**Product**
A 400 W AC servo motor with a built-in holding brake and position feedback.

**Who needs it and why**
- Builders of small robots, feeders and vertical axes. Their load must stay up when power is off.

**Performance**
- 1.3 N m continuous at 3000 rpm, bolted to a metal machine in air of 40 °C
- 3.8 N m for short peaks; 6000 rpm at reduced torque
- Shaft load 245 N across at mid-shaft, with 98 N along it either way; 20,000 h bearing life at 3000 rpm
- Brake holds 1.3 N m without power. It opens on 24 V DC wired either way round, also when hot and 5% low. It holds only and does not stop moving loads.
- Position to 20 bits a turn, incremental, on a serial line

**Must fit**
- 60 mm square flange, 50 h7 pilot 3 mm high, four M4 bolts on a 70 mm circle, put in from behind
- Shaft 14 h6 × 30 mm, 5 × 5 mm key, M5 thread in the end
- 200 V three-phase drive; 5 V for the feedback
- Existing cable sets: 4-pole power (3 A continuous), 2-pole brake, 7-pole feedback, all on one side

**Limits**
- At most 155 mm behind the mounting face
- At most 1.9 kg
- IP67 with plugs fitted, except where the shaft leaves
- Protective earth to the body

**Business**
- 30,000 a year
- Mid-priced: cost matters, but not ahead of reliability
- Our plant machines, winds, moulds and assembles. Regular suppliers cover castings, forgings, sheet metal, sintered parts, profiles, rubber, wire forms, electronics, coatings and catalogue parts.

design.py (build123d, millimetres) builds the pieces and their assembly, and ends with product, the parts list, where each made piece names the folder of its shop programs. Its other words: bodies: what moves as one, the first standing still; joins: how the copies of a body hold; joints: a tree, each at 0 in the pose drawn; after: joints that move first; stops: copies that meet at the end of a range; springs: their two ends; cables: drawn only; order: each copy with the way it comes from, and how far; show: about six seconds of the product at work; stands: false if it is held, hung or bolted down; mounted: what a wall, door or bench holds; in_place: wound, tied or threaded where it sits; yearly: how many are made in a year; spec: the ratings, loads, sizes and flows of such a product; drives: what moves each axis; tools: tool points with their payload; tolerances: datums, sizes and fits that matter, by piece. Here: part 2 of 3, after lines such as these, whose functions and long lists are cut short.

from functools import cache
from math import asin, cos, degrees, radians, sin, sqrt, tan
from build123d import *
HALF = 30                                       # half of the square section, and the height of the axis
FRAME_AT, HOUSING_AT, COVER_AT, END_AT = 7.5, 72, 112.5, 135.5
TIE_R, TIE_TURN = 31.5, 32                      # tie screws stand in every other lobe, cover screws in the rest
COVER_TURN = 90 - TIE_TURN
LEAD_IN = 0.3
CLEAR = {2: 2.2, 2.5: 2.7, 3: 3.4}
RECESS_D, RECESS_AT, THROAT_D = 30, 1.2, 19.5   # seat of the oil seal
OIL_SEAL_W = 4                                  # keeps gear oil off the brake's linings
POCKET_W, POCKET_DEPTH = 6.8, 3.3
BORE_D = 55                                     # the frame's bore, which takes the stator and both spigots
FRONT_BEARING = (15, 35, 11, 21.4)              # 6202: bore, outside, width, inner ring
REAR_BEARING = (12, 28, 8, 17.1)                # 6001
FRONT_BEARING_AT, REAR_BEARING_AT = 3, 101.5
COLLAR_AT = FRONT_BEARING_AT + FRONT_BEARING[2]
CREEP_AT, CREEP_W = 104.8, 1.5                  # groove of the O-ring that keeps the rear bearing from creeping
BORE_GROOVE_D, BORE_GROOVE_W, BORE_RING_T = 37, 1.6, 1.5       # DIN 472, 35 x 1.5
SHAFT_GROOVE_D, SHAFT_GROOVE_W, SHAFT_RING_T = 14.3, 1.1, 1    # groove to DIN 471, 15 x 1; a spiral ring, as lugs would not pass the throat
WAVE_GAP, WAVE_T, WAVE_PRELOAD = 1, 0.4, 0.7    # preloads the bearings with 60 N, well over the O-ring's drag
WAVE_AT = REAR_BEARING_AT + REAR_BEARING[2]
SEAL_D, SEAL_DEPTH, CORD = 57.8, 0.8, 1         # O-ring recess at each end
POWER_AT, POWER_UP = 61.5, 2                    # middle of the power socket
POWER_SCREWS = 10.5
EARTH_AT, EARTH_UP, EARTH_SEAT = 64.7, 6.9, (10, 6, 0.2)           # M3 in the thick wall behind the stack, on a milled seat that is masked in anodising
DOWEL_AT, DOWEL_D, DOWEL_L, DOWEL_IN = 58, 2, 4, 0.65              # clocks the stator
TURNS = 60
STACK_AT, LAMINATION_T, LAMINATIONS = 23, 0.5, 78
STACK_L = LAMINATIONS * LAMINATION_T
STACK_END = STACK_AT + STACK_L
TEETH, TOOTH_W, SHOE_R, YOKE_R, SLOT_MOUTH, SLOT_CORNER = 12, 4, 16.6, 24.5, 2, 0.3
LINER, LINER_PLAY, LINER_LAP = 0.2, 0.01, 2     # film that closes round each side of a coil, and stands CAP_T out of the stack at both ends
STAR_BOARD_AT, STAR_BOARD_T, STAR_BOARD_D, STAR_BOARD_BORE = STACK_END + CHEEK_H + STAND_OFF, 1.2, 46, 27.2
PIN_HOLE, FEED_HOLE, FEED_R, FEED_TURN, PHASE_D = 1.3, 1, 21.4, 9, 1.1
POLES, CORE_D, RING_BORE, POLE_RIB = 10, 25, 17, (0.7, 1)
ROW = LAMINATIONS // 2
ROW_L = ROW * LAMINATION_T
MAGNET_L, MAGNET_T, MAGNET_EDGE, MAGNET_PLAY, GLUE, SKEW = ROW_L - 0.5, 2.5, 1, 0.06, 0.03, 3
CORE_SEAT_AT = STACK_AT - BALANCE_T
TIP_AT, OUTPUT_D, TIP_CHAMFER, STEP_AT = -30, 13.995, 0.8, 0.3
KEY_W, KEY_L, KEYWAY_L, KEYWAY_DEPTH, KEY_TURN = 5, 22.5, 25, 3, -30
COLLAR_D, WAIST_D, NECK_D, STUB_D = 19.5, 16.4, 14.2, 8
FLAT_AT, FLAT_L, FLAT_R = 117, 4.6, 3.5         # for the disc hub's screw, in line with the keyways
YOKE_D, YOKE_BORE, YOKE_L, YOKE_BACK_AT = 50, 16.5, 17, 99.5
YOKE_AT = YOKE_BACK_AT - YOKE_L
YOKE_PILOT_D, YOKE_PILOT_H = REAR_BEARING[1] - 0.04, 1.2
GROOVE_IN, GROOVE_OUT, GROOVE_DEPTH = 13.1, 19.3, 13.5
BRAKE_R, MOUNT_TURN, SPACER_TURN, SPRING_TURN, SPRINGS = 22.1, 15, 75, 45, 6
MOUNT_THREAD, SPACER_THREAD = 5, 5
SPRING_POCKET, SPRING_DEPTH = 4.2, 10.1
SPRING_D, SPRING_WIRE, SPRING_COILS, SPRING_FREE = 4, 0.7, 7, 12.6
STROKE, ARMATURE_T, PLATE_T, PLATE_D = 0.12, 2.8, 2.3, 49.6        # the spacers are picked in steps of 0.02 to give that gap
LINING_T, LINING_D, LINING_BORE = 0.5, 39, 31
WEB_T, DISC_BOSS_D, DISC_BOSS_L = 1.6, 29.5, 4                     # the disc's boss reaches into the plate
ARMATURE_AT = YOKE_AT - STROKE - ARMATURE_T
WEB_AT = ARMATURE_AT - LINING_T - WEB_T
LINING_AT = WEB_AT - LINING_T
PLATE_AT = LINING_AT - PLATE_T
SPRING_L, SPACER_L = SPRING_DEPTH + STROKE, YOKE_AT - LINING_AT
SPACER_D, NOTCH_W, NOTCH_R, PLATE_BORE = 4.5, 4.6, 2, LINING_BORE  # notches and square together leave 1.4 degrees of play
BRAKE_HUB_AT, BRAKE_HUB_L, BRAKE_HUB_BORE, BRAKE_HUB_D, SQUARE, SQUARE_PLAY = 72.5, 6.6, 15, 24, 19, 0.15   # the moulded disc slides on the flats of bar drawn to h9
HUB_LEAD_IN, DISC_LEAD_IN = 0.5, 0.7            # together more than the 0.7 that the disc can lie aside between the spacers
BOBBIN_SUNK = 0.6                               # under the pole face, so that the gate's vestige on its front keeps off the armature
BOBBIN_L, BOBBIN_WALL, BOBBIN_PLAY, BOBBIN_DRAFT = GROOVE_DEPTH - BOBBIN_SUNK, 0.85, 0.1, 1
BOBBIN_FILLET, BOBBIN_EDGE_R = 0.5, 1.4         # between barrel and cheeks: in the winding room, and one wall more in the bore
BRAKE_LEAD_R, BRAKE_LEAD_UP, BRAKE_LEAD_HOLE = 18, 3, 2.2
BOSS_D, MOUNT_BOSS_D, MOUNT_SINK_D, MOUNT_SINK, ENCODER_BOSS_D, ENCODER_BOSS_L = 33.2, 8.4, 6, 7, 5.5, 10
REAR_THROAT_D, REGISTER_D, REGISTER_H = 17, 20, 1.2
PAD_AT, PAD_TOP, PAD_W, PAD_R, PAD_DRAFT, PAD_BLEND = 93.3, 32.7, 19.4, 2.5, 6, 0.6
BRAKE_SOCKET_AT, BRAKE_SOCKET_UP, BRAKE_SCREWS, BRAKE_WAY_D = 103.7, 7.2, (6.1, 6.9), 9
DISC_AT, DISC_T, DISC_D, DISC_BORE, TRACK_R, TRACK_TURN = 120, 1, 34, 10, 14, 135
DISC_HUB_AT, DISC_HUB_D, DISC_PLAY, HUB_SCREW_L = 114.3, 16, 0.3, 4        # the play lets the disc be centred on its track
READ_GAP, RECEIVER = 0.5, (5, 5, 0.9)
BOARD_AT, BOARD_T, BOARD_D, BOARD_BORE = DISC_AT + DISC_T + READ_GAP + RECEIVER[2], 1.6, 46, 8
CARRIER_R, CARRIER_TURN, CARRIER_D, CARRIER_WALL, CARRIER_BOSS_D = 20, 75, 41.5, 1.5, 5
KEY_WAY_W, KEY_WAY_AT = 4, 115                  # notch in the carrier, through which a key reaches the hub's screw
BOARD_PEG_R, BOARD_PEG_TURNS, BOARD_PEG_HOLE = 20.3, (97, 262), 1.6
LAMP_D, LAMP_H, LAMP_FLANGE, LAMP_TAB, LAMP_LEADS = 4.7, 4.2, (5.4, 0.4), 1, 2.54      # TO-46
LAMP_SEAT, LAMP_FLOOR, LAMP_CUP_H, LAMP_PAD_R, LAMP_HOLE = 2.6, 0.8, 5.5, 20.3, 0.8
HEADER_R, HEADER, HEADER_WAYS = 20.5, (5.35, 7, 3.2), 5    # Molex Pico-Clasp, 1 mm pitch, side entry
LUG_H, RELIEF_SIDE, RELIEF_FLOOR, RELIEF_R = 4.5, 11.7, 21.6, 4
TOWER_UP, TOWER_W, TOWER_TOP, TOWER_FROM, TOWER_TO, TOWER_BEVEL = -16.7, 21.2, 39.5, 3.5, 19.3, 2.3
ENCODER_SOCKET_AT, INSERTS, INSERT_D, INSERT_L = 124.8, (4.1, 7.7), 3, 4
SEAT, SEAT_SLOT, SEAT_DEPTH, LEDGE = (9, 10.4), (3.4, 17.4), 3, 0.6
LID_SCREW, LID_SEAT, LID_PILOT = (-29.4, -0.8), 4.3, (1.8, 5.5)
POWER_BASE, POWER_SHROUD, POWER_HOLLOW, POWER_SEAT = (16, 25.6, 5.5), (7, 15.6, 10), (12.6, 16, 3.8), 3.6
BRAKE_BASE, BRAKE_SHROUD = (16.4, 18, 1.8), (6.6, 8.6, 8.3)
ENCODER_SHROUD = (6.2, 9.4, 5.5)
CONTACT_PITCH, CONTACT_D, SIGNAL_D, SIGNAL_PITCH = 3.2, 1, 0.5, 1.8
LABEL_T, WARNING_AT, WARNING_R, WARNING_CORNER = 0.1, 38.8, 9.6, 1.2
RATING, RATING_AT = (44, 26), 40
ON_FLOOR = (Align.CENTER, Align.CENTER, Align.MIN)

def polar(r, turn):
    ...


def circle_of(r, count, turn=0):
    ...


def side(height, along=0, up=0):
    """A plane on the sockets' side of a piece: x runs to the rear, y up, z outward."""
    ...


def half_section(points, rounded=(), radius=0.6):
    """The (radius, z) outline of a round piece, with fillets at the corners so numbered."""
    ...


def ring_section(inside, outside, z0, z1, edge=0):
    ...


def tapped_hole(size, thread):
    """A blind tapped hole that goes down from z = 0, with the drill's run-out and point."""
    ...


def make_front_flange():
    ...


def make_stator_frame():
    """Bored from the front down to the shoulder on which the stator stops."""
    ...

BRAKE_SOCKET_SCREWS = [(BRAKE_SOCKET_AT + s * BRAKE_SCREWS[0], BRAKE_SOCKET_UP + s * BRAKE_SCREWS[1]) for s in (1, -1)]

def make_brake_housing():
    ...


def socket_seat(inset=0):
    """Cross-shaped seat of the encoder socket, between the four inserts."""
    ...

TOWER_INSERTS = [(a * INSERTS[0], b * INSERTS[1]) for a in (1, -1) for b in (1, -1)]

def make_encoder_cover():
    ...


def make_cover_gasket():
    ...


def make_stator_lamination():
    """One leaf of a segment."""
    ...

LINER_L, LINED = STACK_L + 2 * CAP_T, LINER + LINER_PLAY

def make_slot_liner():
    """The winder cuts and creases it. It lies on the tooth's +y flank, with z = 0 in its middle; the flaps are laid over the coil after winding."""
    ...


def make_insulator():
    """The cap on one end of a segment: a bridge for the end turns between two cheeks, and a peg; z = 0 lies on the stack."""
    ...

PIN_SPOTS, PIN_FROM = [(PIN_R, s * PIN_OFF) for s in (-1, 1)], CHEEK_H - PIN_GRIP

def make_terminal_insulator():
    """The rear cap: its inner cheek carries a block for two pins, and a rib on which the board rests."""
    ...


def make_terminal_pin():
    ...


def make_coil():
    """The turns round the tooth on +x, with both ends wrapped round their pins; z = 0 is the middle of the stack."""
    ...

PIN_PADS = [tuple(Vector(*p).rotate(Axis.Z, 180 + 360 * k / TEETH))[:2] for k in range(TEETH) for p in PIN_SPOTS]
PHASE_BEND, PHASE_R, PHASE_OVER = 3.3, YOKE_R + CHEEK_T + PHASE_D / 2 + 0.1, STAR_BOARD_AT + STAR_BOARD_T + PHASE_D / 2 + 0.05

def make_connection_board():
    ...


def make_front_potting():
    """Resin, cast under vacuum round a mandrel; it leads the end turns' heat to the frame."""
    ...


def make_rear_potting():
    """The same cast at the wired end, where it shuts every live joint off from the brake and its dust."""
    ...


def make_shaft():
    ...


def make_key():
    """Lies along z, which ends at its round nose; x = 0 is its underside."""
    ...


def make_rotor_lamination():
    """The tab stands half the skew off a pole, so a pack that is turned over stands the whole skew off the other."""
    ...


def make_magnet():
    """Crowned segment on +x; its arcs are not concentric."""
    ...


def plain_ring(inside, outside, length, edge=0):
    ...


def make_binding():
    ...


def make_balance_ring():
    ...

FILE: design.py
def inner_ring(bore, outside, width, split_d):
    return plain_ring(bore, split_d, width, LEAD_IN)


def outer_ring(bore, outside, width, split_d):
    return plain_ring(split_d + 0.1, outside, width, LEAD_IN)


def make_bore_ring():
    """DIN 472: 3.4 wide at the back, with lugs 5.4 high and holes of 2.5."""
    lugs = [polar(BORE_GROOVE_D / 2 - 2.8, s * 22) for s in (1, -1)]
    with BuildPart() as ring:
        with BuildSketch():
            Circle(BORE_GROOVE_D / 2)
            with Locations((0.8, 0)):
                Circle(BORE_GROOVE_D / 2 - 2.6, mode=Mode.SUBTRACT)
            Rectangle(BORE_GROOVE_D, 2 * lugs[0][1], align=(Align.MIN, Align.CENTER), mode=Mode.SUBTRACT)
            with Locations(*lugs):
                Circle(2.6)
                Circle(1.25, mode=Mode.SUBTRACT)
        extrude(amount=BORE_RING_T)
    return ring.part


def make_shaft_ring():
    with BuildPart() as ring:
        revolve(ring_section(SHAFT_GROOVE_D, SHAFT_GROOVE_D + 3, 0, SHAFT_RING_T), Axis.Z, revolution_arc=350)
    return ring.part


def make_oil_seal():
    """Its lip points to the front, where the oil is, and is drawn as it lies on the shaft; z = 0 is the front face."""
    outside, lip, back = RECESS_D / 2, OUTPUT_D / 2, OIL_SEAL_W
    with BuildPart() as seal:
        revolve(half_section([(outside - 1.2, 0), (outside, 0), (outside, back - LEAD_IN), (outside - LEAD_IN, back), (lip + 1.4, back),
                              (lip, 1.6), (lip, 1.3), (lip + 1.4, 0.6), (lip + 2.2, back - 1), (outside - 1.2, back - 1)]), Axis.Z)
    return seal.part


def make_wave_washer():
    """Three waves, drawn at their free height; z = 0 is the bearing's face."""
    rise = (WAVE_GAP + WAVE_PRELOAD - WAVE_T) / 2
    wave = lambda r: [(*polar(r, turn), rise * (1 + cos(radians(3 * turn))) - WAVE_PRELOAD / 2) for turn in range(0, 360, 15)]
    with BuildPart() as washer:
        with BuildLine(mode=Mode.PRIVATE):
            rims = [Spline(*wave(r), periodic=True) for r in (11.2, REAR_BEARING[1] / 2 - 0.4)]
        extrude(Face.make_surface_from_curves(*[rim.edge() for rim in rims]), amount=WAVE_T, dir=(0, 0, 1))
    return washer.part


# ================================================================ brake
YOKE_OUTSIDE = [(YOKE_D / 2 - LEAD_IN, 0), (YOKE_D / 2, LEAD_IN), (YOKE_D / 2, YOKE_L - 0.5), (YOKE_D / 2 - 0.5, YOKE_L), (YOKE_PILOT_D / 2, YOKE_L),
                (YOKE_PILOT_D / 2, YOKE_L + YOKE_PILOT_H - LEAD_IN), (YOKE_PILOT_D / 2 - LEAD_IN, YOKE_L + YOKE_PILOT_H)]
BRAKE_LEADS = (-sqrt(BRAKE_LEAD_R ** 2 - BRAKE_LEAD_UP ** 2), BRAKE_LEAD_UP)


def make_brake_yoke():
    """z = 0 is the pole face."""
    with BuildPart() as yoke:
        revolve(half_section([(YOKE_BORE / 2, 0), *YOKE_OUTSIDE, (YOKE_BORE / 2, YOKE_L + YOKE_PILOT_H)]), Axis.Z)
        revolve(ring_section(2 * GROOVE_IN, 2 * GROOVE_OUT, 0, GROOVE_DEPTH), Axis.Z, mode=Mode.SUBTRACT)
        with Locations(Rot(180, 0, 0)):
            with PolarLocations(BRAKE_R, SPRINGS, -SPRING_TURN):
                Hole(SPRING_POCKET / 2, SPRING_DEPTH)
            with PolarLocations(BRAKE_R, 3, -SPACER_TURN):
                add(tapped_hole(2.5, SPACER_THREAD), mode=Mode.SUBTRACT)
        with Locations((0, 0, YOKE_L)):
            with PolarLocations(BRAKE_R, 3, MOUNT_TURN):
                add(tapped_hole(3, MOUNT_THREAD), mode=Mode.SUBTRACT)
            with Locations(BRAKE_LEADS):
                Hole(BRAKE_LEAD_HOLE / 2, YOKE_L - GROOVE_DEPTH)
    return yoke.part


BOBBIN_IN, BOBBIN_OUT = GROOVE_IN + BOBBIN_PLAY, GROOVE_OUT - BOBBIN_PLAY
BOBBIN_ROOT = BOBBIN_WALL + (BOBBIN_OUT - BOBBIN_IN) * tan(radians(BOBBIN_DRAFT))
BOBBIN_BARREL = BOBBIN_IN + BOBBIN_WALL + 0.1
BOBBIN_WINDOW = [(BOBBIN_OUT, BOBBIN_WALL), (BOBBIN_BARREL, BOBBIN_ROOT), (BOBBIN_BARREL, BOBBIN_L - BOBBIN_ROOT), (BOBBIN_OUT, BOBBIN_L - BOBBIN_WALL)]


def make_bobbin():
    with BuildPart() as bobbin:
        revolve(half_section([(BOBBIN_IN, 0), (BOBBIN_OUT, 0), (BOBBIN_OUT, BOBBIN_L), (BOBBIN_IN + 0.14, BOBBIN_L)], (0, 3), BOBBIN_EDGE_R), Axis.Z)
        revolve(half_section(BOBBIN_WINDOW, (1, 2), BOBBIN_FILLET), Axis.Z, mode=Mode.SUBTRACT)
        with BuildSketch(Plane.XY.offset(BOBBIN_L)):        # notch for the leads
            with Locations((-BOBBIN_OUT - 1, 0)):
                RectangleRounded(7, 6, 1)
        extrude(amount=-2 * BOBBIN_WALL, mode=Mode.SUBTRACT)
    return bobbin.part


def make_brake_coil():
    with BuildPart() as coil:
        revolve(ring_section(2 * BOBBIN_BARREL, 2 * BOBBIN_OUT - 0.2, BOBBIN_ROOT, BOBBIN_L - BOBBIN_ROOT), Axis.Z)
        fillet(coil.edges().filter_by(GeomType.CIRCLE).group_by(SortBy.RADIUS)[0], BOBBIN_FILLET)
    return coil.part


def make_brake_spring():
    return plain_ring(SPRING_D - 2 * SPRING_WIRE, SPRING_D, SPRING_L)


def make_armature():
    """The notches ride on the spacers, which take the braking torque."""
    with BuildPart() as armature:
        with BuildSketch() as blank:
            Circle(PLATE_D / 2)
            with PolarLocations(BRAKE_R + 3, 3, SPACER_TURN):
                SlotCenterToCenter(6.4, NOTCH_W, mode=Mode.SUBTRACT)
            fillet([v for v in blank.vertices() if Vector(v).length > PLATE_D / 2 - 0.01 and abs(v.Y) > 0.01], NOTCH_R)
            Circle(YOKE_BORE / 2, mode=Mode.SUBTRACT)
        extrude(amount=ARMATURE_T)
    return armature.part


def make_brake_plate():
    with BuildPart() as plate:
        with BuildSketch():
            Circle(PLATE_D / 2)
            Circle(PLATE_BORE / 2, mode=Mode.SUBTRACT)
            with PolarLocations(BRAKE_R, 3, SPACER_TURN):
                Circle(CLEAR[2.5] / 2, mode=Mode.SUBTRACT)
        extrude(amount=PLATE_T)
    return plate.part


def make_spacer():
    return plain_ring(CLEAR[2.5], SPACER_D, SPACER_L)


def disc_square():
    """The friction disc's hole, flared toward the hub."""
    across, mouth = SQUARE + SQUARE_PLAY, WEB_T - DISC_BOSS_L
    with BuildPart() as square:
        for z, flare in ((mouth, DISC_LEAD_IN), (mouth + DISC_LEAD_IN, 0), (WEB_T - LEAD_IN, 0)):
            with BuildSketch(Plane.XY.offset(z)):
                RectangleRounded(across + 2 * flare, across + 2 * flare, 2 + flare)
        loft(ruled=True)
        with BuildSketch(Plane.XY.offset(WEB_T - LEAD_IN)):
            RectangleRounded(across, across, 2)
        extrude(amount=LEAD_IN, taper=-45)
    return square.part


def make_friction_disc():
    """Carries a lining on each face of its web, which begins at z = 0; the pair is ground to thickness after bonding."""
    with BuildPart() as disc:
        Cylinder(LINING_D / 2, WEB_T, align=ON_FLOOR)
        with BuildSketch():
            Circle(DISC_BOSS_D / 2)
        extrude(amount=WEB_T - DISC_BOSS_L, taper=2)
        add(disc_square(), mode=Mode.SUBTRACT)
    return disc.part


def make_friction_lining():
    return plain_ring(LINING_BORE, LINING_D, LINING_T)


def make_brake_hub():
    """Flats and corners are chamfered at the end that enters the disc."""
    with BuildPart() as hub:
        Box(SQUARE, SQUARE, BRAKE_HUB_L, align=ON_FLOOR)
        chamfer(hub.edges().group_by(Axis.Z)[-1], HUB_LEAD_IN)
        revolve(ring_section(BRAKE_HUB_BORE, BRAKE_HUB_D, 0, BRAKE_HUB_L, HUB_LEAD_IN), Axis.Z, mode=Mode.INTERSECT)
    return hub.part


# ================================================================ encoder
DISC_SEAT, DISC_HUB_L, DISC_PILOT_D = DISC_AT - DISC_HUB_AT, DISC_AT + DISC_T - DISC_HUB_AT, DISC_BORE - DISC_PLAY
DISC_HUB_OUTSIDE = [(DISC_HUB_D / 2 - LEAD_IN, 0), (DISC_HUB_D / 2, LEAD_IN), (DISC_HUB_D / 2, DISC_SEAT), (DISC_PILOT_D / 2, DISC_SEAT),
                    (DISC_PILOT_D / 2, DISC_HUB_L - LEAD_IN), (DISC_PILOT_D / 2 - LEAD_IN, DISC_HUB_L)]
DISC_HUB_INSIDE = [(STUB_D / 2 + LEAD_IN, 0), (STUB_D / 2, LEAD_IN), (STUB_D / 2, DISC_HUB_L)]


def make_disc_hub():
    """Slides along the stub to set the read gap; its screw on the shaft's flat then locks it, clocked to the magnets."""
    with BuildPart() as hub:
        revolve(half_section([*DISC_HUB_OUTSIDE, *DISC_HUB_INSIDE[::-1]]), Axis.Z)
        with BuildSketch(Plane.YZ):
            with Locations((0, FLAT_AT - DISC_HUB_AT)):
                Circle(1.5)
        extrude(amount=DISC_HUB_D, mode=Mode.SUBTRACT)
    return hub.part


def make_code_disc():
    return plain_ring(DISC_BORE, DISC_D, DISC_T, 0.15)


CARRIER_H, CARRIER_BORE = BOARD_AT - COVER_AT, REGISTER_D + 0.2
BOARD_PEGS = [polar(BOARD_PEG_R, turn) for turn in BOARD_PEG_TURNS]


def make_encoder_carrier():
    """A cup round the code disc, with a seat for the lamp, and three bosses and two pegs for the board."""
    with BuildPart() as carrier:
        with BuildSketch():
            Circle(CARRIER_D / 2)
        extrude(amount=CARRIER_H, taper=1)
        with BuildSketch(Plane.XY.offset(CARRIER_H)):
            Circle(CARRIER_D / 2 - CARRIER_WALL)
        extrude(amount=CARRIER_WALL - CARRIER_H, taper=1, mode=Mode.SUBTRACT)
        with BuildSketch():
            with PolarLocations(CARRIER_R, 3, CARRIER_TURN):
                Circle(CARRIER_BOSS_D / 2)
            with Locations(*BOARD_PEGS):
                Circle(BOARD_PEG_HOLE / 2 + 0.6)
        extrude(amount=CARRIER_H, taper=1)
        with BuildSketch(Plane.XY.offset(CARRIER_H)):
            with Locations(*BOARD_PEGS):
                Circle(BOARD_PEG_HOLE / 2 - 0.04)
        extrude(amount=BOARD_T, taper=2)
        with BuildSketch():
            with PolarLocations(TRACK_R, 1, TRACK_TURN):
                Circle(LAMP_FLANGE[0] / 2 + 1.3)
        extrude(amount=LAMP_CUP_H, taper=1)
        with BuildSketch():
            Circle(CARRIER_BORE / 2)
        extrude(amount=LAMP_CUP_H, taper=-0.6, mode=Mode.SUBTRACT)
        add(carrier_pins(), mode=Mode.SUBTRACT)
    return carrier.part


def carrier_pins():
    """Screw holes, the key's way, the lamp's seat and the channel for its leads under it, all formed from the board's side."""
    with BuildPart() as pins:
        with BuildSketch(Plane.XY.offset(CARRIER_H)):
            with PolarLocations(CARRIER_R, 3, CARRIER_TURN):
                Circle(CLEAR[2] / 2 + 0.1)
        extrude(amount=-CARRIER_H, taper=0.6)
        with BuildSketch(Plane.XY.offset(KEY_WAY_AT - COVER_AT)):
            with PolarLocations(CARRIER_D / 2, 1, KEY_TURN):
                Rectangle(2 * CARRIER_WALL + 2, KEY_WAY_W)
        extrude(amount=BOARD_AT - KEY_WAY_AT, taper=-1)
        with BuildSketch(Plane.XY.offset(LAMP_SEAT)):
            with PolarLocations(TRACK_R, 1, TRACK_TURN):
                Circle(LAMP_FLANGE[0] / 2 + 0.05)
        extrude(amount=CARRIER_H - LAMP_SEAT, taper=-0.6)
        with BuildSketch(Plane.XY.offset(LAMP_FLOOR)):
            with PolarLocations(TRACK_R + 4.2, 1, TRACK_TURN):
                Rectangle(10, LAMP_LEADS + 1)
        extrude(amount=CARRIER_H - LAMP_FLOOR, taper=-0.6)
    return pins.part


def make_lamp():
    """TO-46 can with a collimating lens; the tab on its flange lies in the leads' channel."""
    with BuildPart() as lamp:
        Cylinder(LAMP_D / 2, LAMP_H, align=ON_FLOOR)
        fillet(lamp.edges().group_by(Axis.Z)[-1], 1.2)
        with BuildSketch():
            Circle(LAMP_FLANGE[0] / 2)
            Rectangle(LAMP_FLANGE[0] / 2 + LAMP_TAB, LAMP_TAB, align=(Align.MIN, Align.CENTER))
        extrude(amount=LAMP_FLANGE[1])
    return lamp.part


def make_receiver():
    with BuildPart() as chip:
        Box(*RECEIVER, align=ON_FLOOR)
    return chip.part


LAMP_PADS = [tuple(Vector(LAMP_PAD_R, s * LAMP_LEADS / 2).rotate(Axis.Z, TRACK_TURN))[:2] for s in (1, -1)]


def make_encoder_board():
    with BuildPart() as board:
        with BuildSketch():
            Circle(BOARD_D / 2)
            Circle(BOARD_BORE / 2, mode=Mode.SUBTRACT)
            with PolarLocations(CARRIER_R, 3, CARRIER_TURN):
                Circle(CLEAR[2] / 2, mode=Mode.SUBTRACT)
            with Locations(*LAMP_PADS):
                Circle(LAMP_HOLE / 2, mode=Mode.SUBTRACT)
            with Locations(*BOARD_PEGS):
                Circle(BOARD_PEG_HOLE / 2, mode=Mode.SUBTRACT)
        extrude(amount=BOARD_T)
    return board.part


PLUG, PLUG_IN, PLUG_UP = (5, 5.8, 1.9), 3, 1.4


def make_header():
    """Its mouth is at x = 0 and faces +x; a rib keys the plug."""
    with BuildPart() as header:
        Box(*HEADER, align=(Align.MAX, Align.CENTER, Align.MIN))
        with Locations((0, 0, PLUG_UP)):
            Box(PLUG_IN, PLUG[1] - 0.03, PLUG[2], align=(Align.MAX, Align.CENTER, Align.CENTER), mode=Mode.SUBTRACT)
        with Locations((0, 1, PLUG_UP + PLUG[2] / 2)):
            Box(PLUG_IN, 0.8, 0.6, align=(Align.MAX, Align.CENTER, Align.CENTER))
    return header.part


def make_plug():
    with BuildPart() as plug:
        Box(*PLUG, align=(Align.MIN, Align.CENTER, Align.CENTER))
        with Locations((0, 1, PLUG[2] / 2)):
            Box(PLUG_IN, 0.9, 0.7, align=(Align.MIN, Align.CENTER, Align.CENTER), mode=Mode.SUBTRACT)
        with Locations((PLUG[0], 0, 0)):
            Box(1, HEADER[1], PLUG[2], align=(Align.MAX, Align.CENTER, Align.CENTER))
    return plug.part


# ================================================================ sockets: x to the rear, y up, z outward from the face they stand on
POWER_CONTACTS = [(0, (k - 1.5) * CONTACT_PITCH) for k in range(4)]    # U, V, W, earth
BRAKE_CONTACTS = [(0, s * CONTACT_PITCH / 2) for s in (-1, 1)]
SIGNAL_CONTACTS = [(-1, (k - 1.5) * SIGNAL_PITCH) for k in range(4)] + [(1, (k - 1) * SIGNAL_PITCH) for k in range(3)]
POWER_TAIL, BRAKE_TAIL, SIGNAL_TAIL, SHROUD_WALL, GASKET_W = 2.8, -3.5, -5, 0.7, 0.9


def make_power_socket():
    with BuildPart() as socket:
        with BuildSketch() as base:
            RectangleRounded(*POWER_BASE[:2], 1.5)
            with GridLocations(0, 2 * POWER_SCREWS, 1, 2):
                Circle(4.5)
            fillet([v for v in base.vertices() if abs(v.X) < 4.4 and abs(abs(v.Y) - POWER_BASE[1] / 2) < 0.01], 1.5)
        extrude(amount=POWER_BASE[2])
        fillet(socket.edges().group_by(Axis.Z)[-1], 0.3)
        with BuildSketch(Plane.XY.offset(POWER_BASE[2])):   # groove for the plug's seal
            RectangleRounded(POWER_SHROUD[0] + 2.6, POWER_SHROUD[1] + 1.8, 1.2)
        extrude(amount=-0.8, mode=Mode.SUBTRACT)
        with BuildSketch():
            RectangleRounded(*POWER_SHROUD[:2], 0.6)
        extrude(amount=POWER_SHROUD[2])
        with BuildSketch(Plane.XY.offset(POWER_SHROUD[2])):
            Rectangle(POWER_SHROUD[0] - 2 * SHROUD_WALL, POWER_SHROUD[1] - 2 * SHROUD_WALL)
        extrude(amount=-5, mode=Mode.SUBTRACT)
        with BuildSketch():
            RectangleRounded(*POWER_HOLLOW[:2], 1)
        extrude(amount=POWER_HOLLOW[2], mode=Mode.SUBTRACT)
        with BuildSketch():
            RectangleRounded(POWER_HOLLOW[0] + 2 * GASKET_W + 0.4, POWER_HOLLOW[1] + 2 * GASKET_W + 0.4, 2)
        extrude(amount=SEAL_DEPTH, mode=Mode.SUBTRACT)
        with Locations((0, 0, POWER_BASE[2])):
            with GridLocations(0, 2 * POWER_SCREWS, 1, 2):
                CounterBoreHole(CLEAR[2] / 2, 2.3, POWER_BASE[2] - POWER_SEAT)
            with GridLocations(12, 21.4, 2, 2):             # for the plug's screws
                Hole(0.9, 4)
            with Locations(*POWER_CONTACTS):
                Hole(CONTACT_D / 2)
    return socket.part


def make_power_gasket():
    with BuildPart() as gasket:
        with BuildSketch():
            RectangleRounded(POWER_HOLLOW[0] + 2 * GASKET_W, POWER_HOLLOW[1] + 2 * GASKET_W, 1 + GASKET_W)
            RectangleRounded(*POWER_HOLLOW[:2], 1, mode=Mode.SUBTRACT)
        extrude(amount=CORD)
    return gasket.part


BRAKE_RING_D = 10


def make_brake_socket():
    with BuildPart() as socket:
        with BuildSketch():
            RectangleRounded(*BRAKE_BASE[:2], 2)
        extrude(amount=BRAKE_BASE[2])
        fillet(socket.edges().group_by(Axis.Z)[-1], 0.3)
        with BuildSketch():
            RectangleRounded(*BRAKE_SHROUD[:2], 0.6)
        extrude(amount=BRAKE_SHROUD[2])
        with BuildSketch(Plane.XY.offset(BRAKE_SHROUD[2])):
            Rectangle(BRAKE_SHROUD[0] - 2 * SHROUD_WALL, BRAKE_SHROUD[1] - 2 * SHROUD_WALL)
        extrude(amount=-5.5, mode=Mode.SUBTRACT)
        revolve(ring_section(BRAKE_RING_D - 0.2, BRAKE_RING_D + 2.6, 0, SEAL_DEPTH), Axis.Z, mode=Mode.SUBTRACT)
        with Locations((0, 0, BRAKE_BASE[2])):
            with Locations(*[(s * BRAKE_SCREWS[0], s * BRAKE_SCREWS[1]) for s in (1, -1)]):
                Hole(CLEAR[2] / 2)
            with Locations((-4.5, 6.4), (4.5, -6.4)):       # for the plug's screws
                Hole(0.9, 1.3)
            with Locations(*BRAKE_CONTACTS):
                Hole(CONTACT_D / 2)
    return socket.part


BRAKE_PLUG = (2.8, 6, 5)


def make_brake_plug():
    """Small enough to be drawn out through the pad; the brake has no polarity, so it fits both ways."""
    with BuildPart() as plug:
        with BuildSketch():
            RectangleRounded(*BRAKE_PLUG[:2], 0.6)
        extrude(amount=-BRAKE_PLUG[2])
        chamfer(plug.edges().group_by(Axis.Z)[0], LEAD_IN)
        with Locations(*BRAKE_CONTACTS):
            CounterSinkHole(CONTACT_D / 2 - 0.015, CONTACT_D / 2 + LEAD_IN, 0.3 - BRAKE_TAIL, 90)
    return plug.part


def make_encoder_socket():
    with BuildPart() as socket:
        extrude(socket_seat(0.15), amount=-SEAT_DEPTH)
        with BuildSketch():
            RectangleRounded(*ENCODER_SHROUD[:2], 0.4)
        extrude(amount=ENCODER_SHROUD[2])
        with BuildSketch(Plane.XY.offset(ENCODER_SHROUD[2])):
            Rectangle(ENCODER_SHROUD[0] - 2 * SHROUD_WALL, ENCODER_SHROUD[1] - 2 * SHROUD_WALL)
        extrude(amount=-5, mode=Mode.SUBTRACT)
        with Locations(*SIGNAL_CONTACTS):
            Hole(SIGNAL_D / 2)
    return socket.part


def contact(d, tail, tip):
    with BuildPart() as pin:
        revolve(half_section([(0, tail), (d / 2, tail), (d / 2, tip - d / 2), (d / 4, tip), (0, tip)]), Axis.Z)
    return pin.part


EARTH_LUG_T, EARTH_LUG_L, EARTH_LUG_D, LOCK_WASHER = 0.5, 5.5, 5.5, (3.2, 6, 0.4)


def make_earth_terminal():
    """Its barrel points to -x."""
    with BuildPart() as terminal:
        with BuildSketch():
            Circle(EARTH_LUG_D / 2)
            Rectangle(EARTH_LUG_L, 1.8, align=(Align.MAX, Align.CENTER))
            Circle(LOCK_WASHER[0] / 2, mode=Mode.SUBTRACT)
        extrude(amount=EARTH_LUG_T)
        with BuildSketch(Plane.YZ.offset(-EARTH_LUG_L)):
            with Locations((0, 1)):
                Circle(0.8)
        extrude(amount=2.2)
    return terminal.part


def make_lock_washer():
    """DIN 6798 A, as pressed flat."""
    with BuildPart() as washer:
        with BuildSketch():
            Circle(LOCK_WASHER[1] / 2)
            Circle(LOCK_WASHER[0] / 2, mode=Mode.SUBTRACT)
            with PolarLocations(LOCK_WASHER[1] / 2, 9):
                Rectangle(1.4, 0.3, mode=Mode.SUBTRACT)
        extrude(amount=LOCK_WASHER[2])
    return washer.part


# ================================================================ labels, left blank, and standard parts
def make_warning_label():
    with BuildPart() as label:
        with BuildSketch() as triangle:
            RegularPolygon(WARNING_R, 3, rotation=-90)
            fillet(triangle.vertices(), WARNING_CORNER)
        extrude(amount=LABEL_T)
    return label.part


def make_rating_label():
    with BuildPart() as label:
        with BuildSketch():
            RectangleRounded(*RATING, 2)
        extrude(amount=LABEL_T)
    return label.part


def screw_shank(d, length):
    return [(0, -length), (d * 0.38, -length), (d / 2, -length + d * 0.12), (d / 2, 0)]


def cap_screw(d, length):
    """ISO 4762."""
    head, key = {2.5: (4.5, 2), 3: (5.5, 2.5)}[d]
    with BuildPart() as screw:
        revolve(half_section([*screw_shank(d, length), (head / 2, 0), (head / 2, 0.9 * d), (head / 2 - 0.1 * d, d), (0, d)]), Axis.Z)
        with BuildSketch(Plane.XY.offset(d)):
            RegularPolygon(key / 2, 6, major_radius=False)
        extrude(amount=-0.55 * d, mode=Mode.SUBTRACT)
    return screw.part


def pan_screw(d, length):
    """ISO 7045."""
    height = {2: 1.6, 2.5: 2.1}[d]
    with BuildPart() as screw:
        revolve(half_section([*screw_shank(d, length), (d, 0), (d, height), (0, height)]), Axis.Z)
        fillet(screw.edges().group_by(Axis.Z)[-1], 0.55 * height)
        with BuildSketch(Plane.XY.offset(height)):
            Rectangle(1.05 * d, 0.25 * d)
            Rectangle(0.25 * d, 1.05 * d)
        extrude(amount=-0.6 * height, mode=Mode.SUBTRACT)
    return screw.part


def button_screw(d, length):
    """ISO 7380."""
    rim, height = 0.95 * d, 0.55 * d
    with BuildPart() as screw:
        revolve(half_section([*screw_shank(d, length), (rim, 0), (rim, 0.15 * height), (0.91 * rim, 0.4 * height), (0.4 * rim, height), (0, height)]), Axis.Z)
        with BuildSketch(Plane.XY.offset(height)):
            RegularPolygon(d / 3, 6, major_radius=False)
        extrude(amount=-0.35 * d, mode=Mode.SUBTRACT)
    return screw.part


def set_screw(d, length):
    """ISO 4026."""
    with BuildPart() as screw:
        revolve(half_section([*screw_shank(d, length), (0, 0)]), Axis.Z)
        with BuildSketch():
            RegularPolygon(d / 4, 6, major_radius=False)
        extrude(amount=-0.4 * d, mode=Mode.SUBTRACT)
    return screw.part


def tapping_screw(d, length):
    """ISO 7049."""
    rim, height = 0.95 * d, 0.83 * d
    with BuildPart() as screw:
        revolve(half_section([(0, -length), (0.1 * d, -length), (d / 2, 0.8 * d - length), (d / 2, 0), (rim, 0), (rim, height), (0, height)]), Axis.Z)
        fillet(screw.edges().group_by(Axis.Z)[-1], 0.5 * height)
        with BuildSketch(Plane.XY.offset(height)):
            Rectangle(d, 0.25 * d)
            Rectangle(0.25 * d, d)
        extrude(amount=-0.6 * height, mode=Mode.SUBTRACT)
    return screw.part


def dowel(d, length):
    """ISO 2338."""
    with BuildPart() as pin:
        Cylinder(d / 2, length, align=ON_FLOOR)
        chamfer(pin.edges().filter_by(GeomType.CIRCLE), 0.1 * d)
    return pin.part


def o_ring(bore):
    with BuildPart() as ring:
        Torus((bore + CORD) / 2, CORD / 2)
    return ring.part


def make_insert():
    with BuildPart() as insert:
        revolve(ring_section(2, INSERT_D, -INSERT_L, 0), Axis.Z)
    return insert.part


# ================================================================ places in the product: x along the motor, sockets toward -y
MOTOR = Plane((0, 0, HALF), x_dir=(0, 1, 0), z_dir=(1, 0, 0)).location
OVER = Rot(180, 0, 0)


def at(station, spot=(0, 0), turn=0):
    return MOTOR * Pos(*spot, station) * Rot(0, 0, turn)


def on_side(height, station, up):
    return MOTOR * side(height, station, up).location


def point(place, x=0, y=0, z=0):
    return [round(v, 3) for v in (place * Pos(x, y, z)).position]


def copies(name, count, first=1):
    return [f"{name}-{k}" for k in range(first, first + count)]


POWER, EARTH = on_side(HALF, POWER_AT, POWER_UP), on_side(HALF - EARTH_SEAT[2], EARTH_AT, EARTH_UP)
BRAKE, SIGNAL = on_side(PAD_TOP, BRAKE_SOCKET_AT, BRAKE_SOCKET_UP), on_side(TOWER_TOP, ENCODER_SOCKET_AT, TOWER_UP)
BOBBIN_AT, BOBBIN_TURN = YOKE_AT + BOBBIN_SUNK, -degrees(asin(BRAKE_LEAD_UP / BRAKE_LEAD_R))
LAMP = at(COVER_AT + LAMP_SEAT, polar(TRACK_R, TRACK_TURN), TRACK_TURN)
PLUGGED = at(BOARD_AT + BOARD_T + PLUG_UP, (HEADER_R - PLUG_IN, 0))
TOOTH_TURNS = [180 + 360 * k / TEETH for k in range(TEETH)]
ROTOR_PLACES = [at(STACK_AT + k * LAMINATION_T, turn=KEY_TURN) * (Pos(0, 0, LAMINATION_T) * OVER if k >= ROW else Pos()) for k in range(LAMINATIONS)]
MAGNET_PLACES = [(STACK_AT + (row + 0.5) * ROW_L - MAGNET_L / 2, KEY_TURN + (row - 0.5) * SKEW + 360 * k / POLES) for row in (0, 1) for k in range(POLES)]

if __name__ == "__main__":
    stator_lamination, rotor_lamination, insulator, coil = make_stator_lamination(), make_rotor_lamination(), make_insulator(), make_coil()
    terminal_insulator, terminal_pin, liner, lining = make_terminal_insulator(), make_terminal_pin(), make_slot_liner(), make_friction_lining()
    magnet, balance_ring, spring, spacer, insert = make_magnet(), make_balance_ring(), make_brake_spring(), make_spacer(), make_insert()
    frame_seal, flange_screw, tie_screw, mount_screw, plate_screw = o_ring(BORE_D), cap_screw(3, 12), cap_screw(3, 50), cap_screw(3, 10), cap_screw(2.5, 12)

    cover_screw, board_screw, power_screw, pad_screw = pan_screw(2.5, 10), pan_screw(2, 16), pan_screw(2, 6), pan_screw(2, 5)
    power_pin, brake_pin = contact(CONTACT_D, POWER_TAIL, POWER_SHROUD[2] - 1.2), contact(CONTACT_D, BRAKE_TAIL, BRAKE_SHROUD[2] - 0.6)
    signal_pin = contact(SIGNAL_D, SIGNAL_TAIL, ENCODER_SHROUD[2] - 1.5)
    assembly = Compound(children=[
        at(FRAME_AT) * make_stator_frame(),  # Stator frame-1
        at(0) * make_front_flange(),  # Front flange-1
        at(HOUSING_AT) * make_brake_housing(),  # Brake housing-1
        at(COVER_AT) * make_encoder_cover(),  # Encoder cover-1
        at(COVER_AT) * make_cover_gasket(),  # Cover gasket-1
        *[at(z) * frame_seal for z in (FRAME_AT + SEAL_DEPTH / 2, HOUSING_AT - SEAL_DEPTH / 2)],  # Frame seal
        *[at(POCKET_DEPTH, p) * OVER * flange_screw for p in circle_of(TIE_R, 4, TIE_TURN)],  # Flange screw
        *[at(COVER_AT, p) * tie_screw for p in circle_of(TIE_R, 4, TIE_TURN)],  # Tie screw
        *[at(COVER_AT + LUG_H, p) * cover_screw for p in circle_of(TIE_R, 4, COVER_TURN)],  # Cover screw
        at(END_AT, LID_SCREW) * tapping_screw(2.2, 4.5),  # Lid screw-1
        *[at(STACK_AT + k * LAMINATION_T, turn=turn) * stator_lamination for turn in TOOTH_TURNS for k in range(LAMINATIONS)],  # Stator lamination
        *[at(STACK_AT, turn=turn) * OVER * insulator for turn in TOOTH_TURNS],  # Insulator
        *[at(STACK_END, turn=turn) * terminal_insulator for turn in TOOTH_TURNS],  # Terminal insulator
        *[at(STACK_END + PIN_FROM, p) * terminal_pin for p in PIN_PADS],  # Terminal pin
        *[at(STACK_AT + STACK_L / 2, turn=turn) * flank * liner for turn in TOOTH_TURNS for flank in (Pos(), OVER)],  # Slot liner
        *[at(STACK_AT + STACK_L / 2, turn=turn) * coil for turn in TOOTH_TURNS],  # Stator coil
        on_side(BORE_D / 2 - DOWEL_IN, DOWEL_AT, 0) * dowel(DOWEL_D, DOWEL_L),  # Stator dowel-1
        at(STACK_AT) * OVER * make_front_potting(),  # Front potting-1
        at(STACK_END) * make_rear_potting(),  # Rear potting-1
        at(STAR_BOARD_AT) * make_connection_board(),  # Connection board-1
        at(0, turn=KEY_TURN) * make_shaft(),  # Shaft-1
        at(TIP_AT + KEYWAY_L, polar(OUTPUT_D / 2 - KEYWAY_DEPTH, KEY_TURN), KEY_TURN) * make_key(),  # Key-1
        *[place * rotor_lamination for place in ROTOR_PLACES],  # Rotor lamination
        *[at(z, turn=turn) * magnet for z, turn in MAGNET_PLACES],  # Magnet
        at(STACK_AT) * make_binding(),  # Magnet binding-1
        *[at(z, turn=KEY_TURN) * balance_ring for z in (CORE_SEAT_AT, STACK_END)],  # Balance ring
        at(FRONT_BEARING_AT) * inner_ring(*FRONT_BEARING),  # Front bearing inner ring-1
        at(FRONT_BEARING_AT) * outer_ring(*FRONT_BEARING),  # Front bearing outer ring-1
        at(REAR_BEARING_AT) * inner_ring(*REAR_BEARING),  # Rear bearing inner ring-1
        at(REAR_BEARING_AT) * outer_ring(*REAR_BEARING),  # Rear bearing outer ring-1
        at(COLLAR_AT) * make_bore_ring(),  # Bore retaining ring-1
        at(FRONT_BEARING_AT - SHAFT_RING_T) * make_shaft_ring(),  # Shaft retaining ring-1
        at(RECESS_AT - OIL_SEAL_W) * make_oil_seal(),  # Oil seal-1
        at(WAVE_AT) * make_wave_washer(),  # Wave washer-1
        at(CREEP_AT + CREEP_W / 2) * o_ring(REAR_BEARING[1] - 0.2),  # Creep ring-1
        at(YOKE_AT) * make_brake_yoke(),  # Brake yoke-1
        at(BOBBIN_AT, turn=BOBBIN_TURN) * make_bobbin(),  # Bobbin-1
        at(BOBBIN_AT) * make_brake_coil(),  # Brake coil-1
        *[at(YOKE_AT - STROKE, p) * spring for p in circle_of(BRAKE_R, SPRINGS, SPRING_TURN)],  # Brake spring
        *[at(LINING_AT, p) * spacer for p in circle_of(BRAKE_R, 3, SPACER_TURN)],  # Spacer
        at(ARMATURE_AT) * make_armature(),  # Armature-1
        at(WEB_AT) * make_friction_disc(),  # Friction disc-1
        *[at(z) * lining for z in (LINING_AT, WEB_AT + WEB_T)],  # Friction lining
        at(PLATE_AT) * make_brake_plate(),  # Brake plate-1
        at(BRAKE_HUB_AT) * make_brake_hub(),  # Brake hub-1
        *[at(PLATE_AT, p) * OVER * plate_screw for p in circle_of(BRAKE_R, 3, SPACER_TURN)],  # Plate screw
        *[at(COVER_AT - MOUNT_SINK, p) * mount_screw for p in circle_of(BRAKE_R, 3, MOUNT_TURN)],  # Yoke screw
        at(COVER_AT) * make_encoder_carrier(),  # Encoder carrier-1
        LAMP * make_lamp(),  # Encoder lamp-1
        at(DISC_HUB_AT, turn=KEY_TURN) * make_disc_hub(),  # Disc hub-1
        at(DISC_AT) * make_code_disc(),  # Code disc-1
        at(FLAT_AT, turn=KEY_TURN) * Pos(FLAT_R + HUB_SCREW_L) * Rot(0, 90, 0) * set_screw(3, HUB_SCREW_L),  # Hub screw-1
        at(BOARD_AT) * make_encoder_board(),  # Encoder board-1
        at(BOARD_AT - RECEIVER[2], polar(TRACK_R, TRACK_TURN), TRACK_TURN) * make_receiver(),  # Encoder receiver-1
        at(BOARD_AT + BOARD_T, (HEADER_R, 0)) * make_header(),  # Encoder header-1
        PLUGGED * make_plug(),  # Encoder plug-1
        *[at(BOARD_AT + BOARD_T, p) * board_screw for p in circle_of(CARRIER_R, 3, CARRIER_TURN)],  # Board screw
        POWER * make_power_socket(),  # Power socket-1
        *[POWER * Pos(*p) * power_pin for p in POWER_CONTACTS],  # Power contact
        POWER * make_power_gasket(),  # Power gasket-1
        *[POWER * Pos(0, s * POWER_SCREWS, POWER_SEAT) * power_screw for s in (1, -1)],  # Power socket screw
        EARTH * make_earth_terminal(),  # Earth terminal-1
        EARTH * Pos(0, 0, EARTH_LUG_T) * make_lock_washer(),  # Earth washer-1
        EARTH * Pos(0, 0, EARTH_LUG_T + LOCK_WASHER[2]) * button_screw(3, 5),  # Earth screw-1
        BRAKE * make_brake_socket(),  # Brake socket-1
        *[BRAKE * Pos(*p) * brake_pin for p in BRAKE_CONTACTS],  # Brake contact
        BRAKE * make_brake_plug(),  # Brake plug-1
        BRAKE * Pos(0, 0, SEAL_DEPTH / 2) * o_ring(BRAKE_RING_D),  # Brake socket seal-1
        *[on_side(PAD_TOP + BRAKE_BASE[2], *p) * pad_screw for p in BRAKE_SOCKET_SCREWS],  # Brake socket screw
        SIGNAL * make_encoder_socket(),  # Encoder socket-1
        *[SIGNAL * Pos(*p) * signal_pin for p in SIGNAL_CONTACTS],  # Encoder contact
        *[SIGNAL * Pos(*p) * insert for p in TOWER_INSERTS],  # Insert
        Pos(WARNING_AT, 0, 2 * HALF) * make_warning_label(),  # Warning label-1
        Pos(RATING_AT, HALF, HALF) * Rot(-90, 0, 0) * make_rating_label(),  # Rating label-1
    ])


def made(folder, material, finish, **more):
    return {"folder": folder, "material": material, "finish": finish, **more}


def bought(name, material, finish, grams, **more):
    return {"bought": name, "material": material, "finish": finish, "grams": grams, **more}


def lead(d, colour, *stops):
    """A wire of the housing through (point, direction) pairs."""
    return {"d": d, "finish": f"{colour} plastic", "through": [["housing", p, way] for p, way in stops]}


def toward(a, b):
    return [round(v, 3) for v in (Vector(*b) - Vector(*a)).normalized()]


def put(names, way, travel):
    return {"put": [names] if isinstance(names, str) else names, "from": way, "travel": travel}


FRONT, REAR, NEAR, FAR, UP = [-1, 0, 0], [1, 0, 0], [0, -1, 0], [0, 1, 0], [0, 0, 1]
SEGMENTS = [copies("Stator lamination", LAMINATIONS, 1 + k * LAMINATIONS) for k in range(TEETH)]
ROTOR_STACK, PACKS = copies("Rotor lamination", LAMINATIONS), [copies("Rotor lamination", ROW, 1 + k * ROW) for k in (0, 1)]
PINS, LINERS = ([copies(name, 2, 1 + 2 * k) for k in range(TEETH)] for name in ("Terminal pin", "Slot liner"))
FRONT_CAPS, REAR_CAPS = copies("Insulator", TEETH), copies("Terminal insulator", TEETH)
COILS, MAGNETS = copies("Stator coil", TEETH), copies("Magnet", 2 * POLES)
POWER_UNIT = "JN8 4-pole motor receptacle 200 V AC 3 A continuous"
BRAKE_UNIT = "JN4 2-pole brake receptacle 24 V 3 A"
SIGNAL_UNIT = "JN6 7-pole encoder receptacle 5 V 1 A"


def heading(place, *way):
    return toward(point(place), point(place, *way))


def phase_lead(colour, contact_at, up, pad):
    """Comes crimped to its contact and long; led through the window and over the board's rim, it is cut and soldered once the socket is screwed down."""
    slant, inward = heading(POWER, 1.8, 0.9 * (up - POWER_UP - contact_at[1]), -1.3), (Vector(*pad) - Vector(-PHASE_R, up)).normalized()
    stops = [((0.5 - HALF, up, PHASE_OVER - 2 * PHASE_BEND), (1, 0, 0.1)), ((-PHASE_R, up, PHASE_OVER - PHASE_BEND), (0, 0, 1)),
             (Vector(-PHASE_R, up, PHASE_OVER) + PHASE_BEND * inward, inward), ((*pad, PHASE_OVER), inward)]
    return lead(PHASE_D, colour, (point(POWER, *contact_at, POWER_TAIL), slant), *[(point(MOTOR, *p), heading(MOTOR, *way)) for p, way in stops])


def earth_lead():
    """One loop round the socket's hollow, so that the socket can be held aside while the earth screw is driven."""
    x, y, high, start = POWER_HOLLOW[0] / 2 - 0.7, POWER_HOLLOW[1] / 2 - 0.7, POWER_HOLLOW[2] - 0.65, EARTH_UP - POWER_UP
    stops = [((-x, start - PHASE_BEND, 1), (0, -1, 0)), ((-x, PHASE_BEND - y, 1), (0, -1, 0)), ((PHASE_BEND - x, -y, 1.5), (1, 0, 0.3)), ((x - PHASE_BEND, -y, high - 0.4), (1, 0, 0.2)),
             ((x, PHASE_BEND - y, high), (0, 1, 0)), ((x, start - PHASE_BEND, high), (0, 1, 0)), ((x - PHASE_BEND, start, high), (-1, 0, 0)),
             ((CONTACT_D / 2, POWER_CONTACTS[3][1], high), (-1, 0, 0))]
    return lead(PHASE_D, "green", (point(EARTH, -EARTH_LUG_L, 0, 1), FRONT), *[(point(POWER, *p), heading(POWER, *way)) for p, way in stops])


def brake_lead(outer, contact_at):
    """Out of the yoke's back in one turn of slack, which lets the plug be drawn out through the pad."""
    (x, y), r, pitch = BRAKE_LEADS, 2.8 + outer, 0.9
    middle = y + 3.3
    turn = [((x - k * pitch, middle - r * c, BRAKE_SOCKET_AT + 0.4 + r * s), (-0.2 * bool(k), s, c)) for k, (c, s) in enumerate(circle_of(1, 4))]
    return lead(0.9, "yellow", (point(MOTOR, x, middle - r, BOBBIN_AT + BOBBIN_L - BOBBIN_ROOT), REAR), *[(point(MOTOR, *p), heading(MOTOR, *way)) for p, way in turn],
                (point(MOTOR, x - 5, middle - r + 0.6, BRAKE_SOCKET_AT), heading(MOTOR, -0.7, 0.3, 0.6)), (point(BRAKE, *contact_at, -BRAKE_PLUG[2]), NEAR))


def lamp_lead(colour, across):
    """Out of the lamp's base, along the channel and up to the board."""
    out, run, bend = heading(LAMP, 1), LAMP_PAD_R - TRACK_R, LAMP_SEAT - LAMP_FLOOR - 0.3
    return lead(0.5, colour, (point(LAMP, 0, across), FRONT), (point(LAMP, bend, across, -bend), out), (point(LAMP, run - bend, across, -bend), out),
                (point(LAMP, run, across), REAR), (point(LAMP, run, across, CARRIER_H - LAMP_SEAT), REAR))


def wound_tooth(k):
    """The steps that make one segment, which lies open to the winder on all sides."""
    across = [[0, *polar(1, TOOTH_TURNS[k] + s * 90)] for s in (1, -1)]
    return {"group": f"tooth {k + 1}", "steps": [
        *[put(name, REAR, 5) for name in SEGMENTS[k]],
        put(FRONT_CAPS[k], FRONT, 5), put(REAR_CAPS[k], REAR, 5), put(PINS[k], REAR, 5),
        *[put(name, way, 8) for name, way in zip(LINERS[k], across)], {"put": [COILS[k]], "in_place": "wound"}]}


def signal_lead(colour, way, contact_at):
    """From the plug in a service loop over the board to the socket in the cover."""
    y, loop = way - (HEADER_WAYS - 1) / 2, 2.5
    return lead(0.6, colour, (point(PLUGGED, PLUG[0], y), FAR), (point(PLUGGED, PLUG[0] + loop, y, loop), REAR), (point(PLUGGED, PLUG[0], y, 2 * loop), NEAR),
                (point(SIGNAL, 2, y + 1.5, -25), NEAR), (point(SIGNAL, 1.5, y + 1, -18), NEAR), (point(SIGNAL, *contact_at, SIGNAL_TAIL), NEAR))


product = {
    "name": "AC servo motor, 400 W, 60 mm flange, with holding brake",
    "yearly": 30000,
    "pieces": {
        "Stator frame": made("stator_frame", "aluminium 6063-T6", "anodised aluminium"),
        "Front flange": made("front_flange", "aluminium A380", "aluminium"),
        "Brake housing": made("brake_housing", "aluminium A380", "#a0a0a3 aluminium"),       # bare, tumbled matt
        "Encoder cover": made("encoder_cover", "PBT-GF30 V0", "black plastic"),
        "Cover gasket": made("cover_gasket", "rubber NBR", "black rubber"),
        "Stator lamination": made("stator_lamination", "electrical steel M400-50A", "steel"),
        "Insulator": made("insulator", "PA6-GF30 V0", "white plastic"),
        "Terminal insulator": made("terminal_insulator", "PA6-GF30 V0", "white plastic"),
        "Connection board": made("connection_board", "FR4", "green plastic"),
        "Shaft": made("shaft", "steel C45", "steel"),
        "Rotor lamination": made("rotor_lamination", "electrical steel M400-50A", "steel"),
        "Balance ring": made("balance_ring", "brass C260", "brass"),
        "Brake yoke": made("brake_yoke", "free-cutting steel 11SMnPb30", "zinc steel"),
        "Bobbin": made("bobbin", "PA6-GF30 V0", "white plastic"),
        "Brake spring": made("brake_spring", "spring steel", "steel"),
        "Spacer": made("spacer", "cold-heading steel C10C", "steel"),
        "Armature": made("armature", "steel DC01", "nickel"),
        "Friction disc": made("friction_disc", "bakelite", "dark brown plastic"),
        "Brake plate": made("brake_plate", "steel DC01", "nickel"),
        "Brake hub": made("brake_hub", "steel C45", "steel"),
        "Encoder carrier": made("encoder_carrier", "PPS-GF40", "black plastic"),
        "Disc hub": made("disc_hub", "aluminium 6061-T6", "aluminium"),
        "Encoder board": made("encoder_board", "FR4", "green plastic"),
        "Warning label": made("warning_label", "PET", "yellow plastic"),
        "Rating label": made("rating_label", "PET", "light grey plastic"),
        "Stator coil": bought(f"enamelled copper wire 0.53 mm, {TURNS} turns, 0.47 ohm", "copper", "copper", 12),
        "Slot liner": bought(f"slot insulation NMN {LINER} x {LINER_L:g} from the roll, aramid on polyester, class F", "PET", "beige plastic", 0.25),
        "Terminal pin": bought("tinned terminal pin 1 x 5.3, knurled at its foot", "brass", "tin", 0.035),
        "Brake coil": bought("enamelled copper wire 0.2 mm, 1120 turns, 64 ohm, 24 V 9 W", "copper", "copper", 34),
        "Friction lining": bought("aramid friction lining 39 x 31 x 0.5 for holding brakes, static friction 0.4 to 0.5 on plated steel", "phenolic", "dark brown plastic", 0.4),
        "Front potting": bought("filled epoxy potting resin, class F", "epoxy", "dark grey plastic", 6),
        "Rear potting": bought("filled epoxy potting resin, class F, for the wired end", "epoxy", "dark grey plastic", 14),
        "Magnet": bought("NdFeB N48SH arc magnet 19 x 7.5 x 2.5, nickel plated", "NdFeB", "nickel", 2.15),
        "Magnet binding": bought("glass-fibre banding tape 0.15 mm", "glass fibre", "beige plastic", 1),
        "Key": bought("parallel key DIN 6885 5 x 5 x 22.5", "steel", "steel", 4.3),
        "Front bearing inner ring": {"bought": "BEARING 6202"},
        "Front bearing outer ring": {"bought": "BEARING 6202"},
        "Rear bearing inner ring": {"bought": "BEARING 6001"},
        "Rear bearing outer ring": {"bought": "BEARING 6001"},
        "Bore retaining ring": bought("circlip DIN 472 35 x 1.5", "spring steel", "blackened steel", 3.5, flexible=True),
        "Shaft retaining ring": bought("spiral retaining ring 15 x 1 for a DIN 471 groove", "spring steel", "blackened steel", 0.7, flexible=True),
        "Oil seal": bought("oil seal 14 x 30 x 4, FKM on a steel case", "rubber", "black rubber", 4),
        "Wave washer": bought("wave spring washer 27.2 x 22.4 x 0.4, 1.7 high, for bearing 6001", "spring steel", "blackened steel", 0.6, flexible=True),
        "Frame seal": {"bought": "ORING 55x1"},
        "Brake socket seal": {"bought": "ORING 10x1"},
        "Creep ring": {"bought": "ORING 27.8x1"},
        "Power gasket": bought("NBR gasket for JN8 receptacle", "rubber NBR", "black rubber", 0.1),
        "Code disc": bought("chromed glass code disc 34 x 10 x 1, 1024 lines and commutation tracks", "glass", "chrome", 2.1),
        "Encoder lamp": bought("infrared LED 850 nm 20 mA, TO-46 with lens", "steel", "nickel", 0.3),
        "Encoder receiver": bought("photodiode array chip 3.3 V, optical QFN-32, 125 C", "epoxy", "black plastic", 0.1),
        "Encoder header": bought("Molex Pico-Clasp 5-way header 202396-0507, 105 C", "PA6", "white plastic", 0.15),
        "Encoder plug": bought("Molex Pico-Clasp 5-way plug 501330-0500, 105 C", "PBT", "white plastic", 0.1),
        "Power socket": bought(POWER_UNIT, "PBT-GF30 V0", "black plastic", 2.8),
        "Power contact": bought(POWER_UNIT, "brass", "tin", 0.05),
        "Brake socket": bought(BRAKE_UNIT, "PBT-GF30 V0", "black plastic", 1),
        "Brake contact": bought(BRAKE_UNIT, "brass", "tin", 0.06),
        "Brake plug": bought("2-way crimp housing with sockets for 1 mm pins, 3 A", "PBT", "white plastic", 0.15),
        "Encoder socket": bought(SIGNAL_UNIT, "PBT-GF30 V0", "black plastic", 0.7),
        "Encoder contact": bought(SIGNAL_UNIT, "brass", "gold", 0.02),
        "Earth terminal": bought("ring terminal M3 for 0.34 mm2", "copper", "tin", 0.15),
        "Earth washer": bought("serrated lock washer DIN 6798 A 3.2, captive on its screw", "spring steel", "zinc steel", 0.06),
        "Stator dowel": {"bought": "ISO2338 2x4"},
        "Insert": {"bought": "INSERT M2x4"},
        "Flange screw": {"bought": "ISO4762 M3x12", "finish": "blackened steel"},
        "Tie screw": {"bought": "ISO4762 M3x50", "finish": "blackened steel"},
        "Yoke screw": {"bought": "ISO4762 M3x10"},
        "Plate screw": {"bought": "ISO4762 M2.5x12"},
        "Hub screw": {"bought": "ISO4026 M3x4"},
        "Lid screw": {"bought": "TAPPING 2.2x4.5", "finish": "blackened steel"},
        "Cover screw": {"bought": "ISO7045 M2.5x10", "finish": "blackened steel"},
        "Board screw": {"bought": "ISO7045 M2x16"},
        "Power socket screw": {"bought": "ISO7045 M2x6", "finish": "nickel"},
        "Brake socket screw": {"bought": "ISO7045 M2x5", "finish": "nickel"},
        "Earth screw": {"bought": "ISO7380 M3x5"},
    },
    "bodies": {
        "housing": ["Stator frame-1"],
        "rotor": ["Shaft-1", "Key-1", *ROTOR_STACK, *MAGNETS, "Magnet binding-1", *copies("Balance ring", 2), "Front bearing inner ring-1", "Rear bearing inner ring-1",
                  "Shaft retaining ring-1", "Brake hub-1", "Friction disc-1", *copies("Friction lining", 2), "Disc hub-1", "Code disc-1", "Hub screw-1"],
        "armature": ["Armature-1"],
    },
    "joins": [
        *[[a, b, "glue"] for stack in SEGMENTS + PACKS for a, b in zip(stack, stack[1:])],      # the strip's own bonding varnish
        [SEGMENTS[0][ROW], "Stator frame-1", "press"],
        ["Stator dowel-1", "Stator frame-1", "press"],
        *[[a, "Shaft-1", "glue"] for a in ROTOR_STACK],
        *[[a, "Shaft-1", "press"] for a in [*copies("Balance ring", 2), "Brake hub-1", "Key-1", "Front bearing inner ring-1", "Rear bearing inner ring-1"]],
        *[[a, ROTOR_STACK[k // POLES * ROW + ROW // 2], "glue"] for k, a in enumerate(MAGNETS)],
        ["Magnet binding-1", "Magnet-1", "glue"], ["Balance ring-1", ROTOR_STACK[0], "glue"], ["Balance ring-2", ROTOR_STACK[-1], "glue"],
        *[[a, b, how] for k in range(TEETH) for a in PINS[k] for b, how in ((REAR_CAPS[k], "press"), (COILS[k], "solder"), ("Connection board-1", "solder"))],
        # The resin bonds segments, coils, caps, liners and board to each other and to the frame
        *[[a, b, "glue"] for k in range(TEETH) for a, b in ((FRONT_CAPS[k], SEGMENTS[k][0]), (REAR_CAPS[k], SEGMENTS[k][-1]))],
        *[[a, "Front potting-1", "glue"] for a in [*COILS, *FRONT_CAPS, "Stator frame-1"]],
        *[[a, "Rear potting-1", "glue"] for a in [*COILS, *REAR_CAPS, "Connection board-1", "Stator frame-1"]],
        *[[a, COILS[k], "glue"] for k in range(TEETH) for a in LINERS[k]],
        *[[a, "Friction disc-1", "glue"] for a in copies("Friction lining", 2)],
        # Thread locker, which a key can still undo; the housing's screws have it too
        ["Hub screw-1", "Disc hub-1", "glue"], *[[a, "Brake yoke-1", "glue"] for a in copies("Plate screw", 3) + copies("Yoke screw", 3)],
        ["Oil seal-1", "Front flange-1", "press"],
        ["Front bearing outer ring-1", "Front flange-1", "glue"],               # retaining compound
        ["Bobbin-1", "Brake yoke-1", "glue"], ["Brake coil-1", "Bobbin-1", "linked"],
        ["Code disc-1", "Disc hub-1", "glue"], ["Encoder lamp-1", "Encoder carrier-1", "glue"],
        ["Encoder receiver-1", "Encoder board-1", "solder"], ["Encoder header-1", "Encoder board-1", "solder"],
        ["Encoder plug-1", "Encoder header-1", "press"],                        # a friction lock, which pulls apart by hand
        *[["Brake plug-1", a, "press"] for a in copies("Brake contact", 2)],    # likewise
        ["Encoder socket-1", "Encoder cover-1", "glue"],                        # sealed all round its seat
        *[[a, "Encoder cover-1", "press"] for a in copies("Insert", 4)],        # knurled, and set with heat
        ["Warning label-1", "Stator frame-1", "glue"], ["Rating label-1", "Stator frame-1", "glue"],
    ],
    "joints": [
        {"name": "shaft", "type": "hinge", "on": "housing", "moves": "rotor", "at": point(at(FRONT_BEARING_AT + FRONT_BEARING[2] / 2)), "axis": REAR, "after": {"brake": STROKE}},
        {"name": "brake", "type": "slide", "on": "housing", "moves": "armature", "at": point(at(ARMATURE_AT)), "axis": REAR, "range": [0, STROKE]},
    ],
    "stops": [{"joint": "brake", "at": 0, "between": ["Armature-1", "Friction lining-2"]}, {"joint": "brake", "at": STROKE, "between": ["Armature-1", "Brake yoke-1"]}],
    "springs": [{"copy": name, "from": ["armature", point(at(YOKE_AT - STROKE, p))], "to": ["housing", point(at(YOKE_AT + SPRING_DEPTH, p))]}
                for name, p in zip(copies("Brake spring", SPRINGS), circle_of(BRAKE_R, SPRINGS, SPRING_TURN))],
    "drives": [
        {"joint": "shaft", "by": ["Stator coil-1", "Magnet-1"], "rated": 1.3, "peak": 3.8, "speed": 18000, "brake": True},
    ],
    "tools": [{"on": "Shaft-1", "at": point(at(TIP_AT / 2)), "payload_kg": 25}],
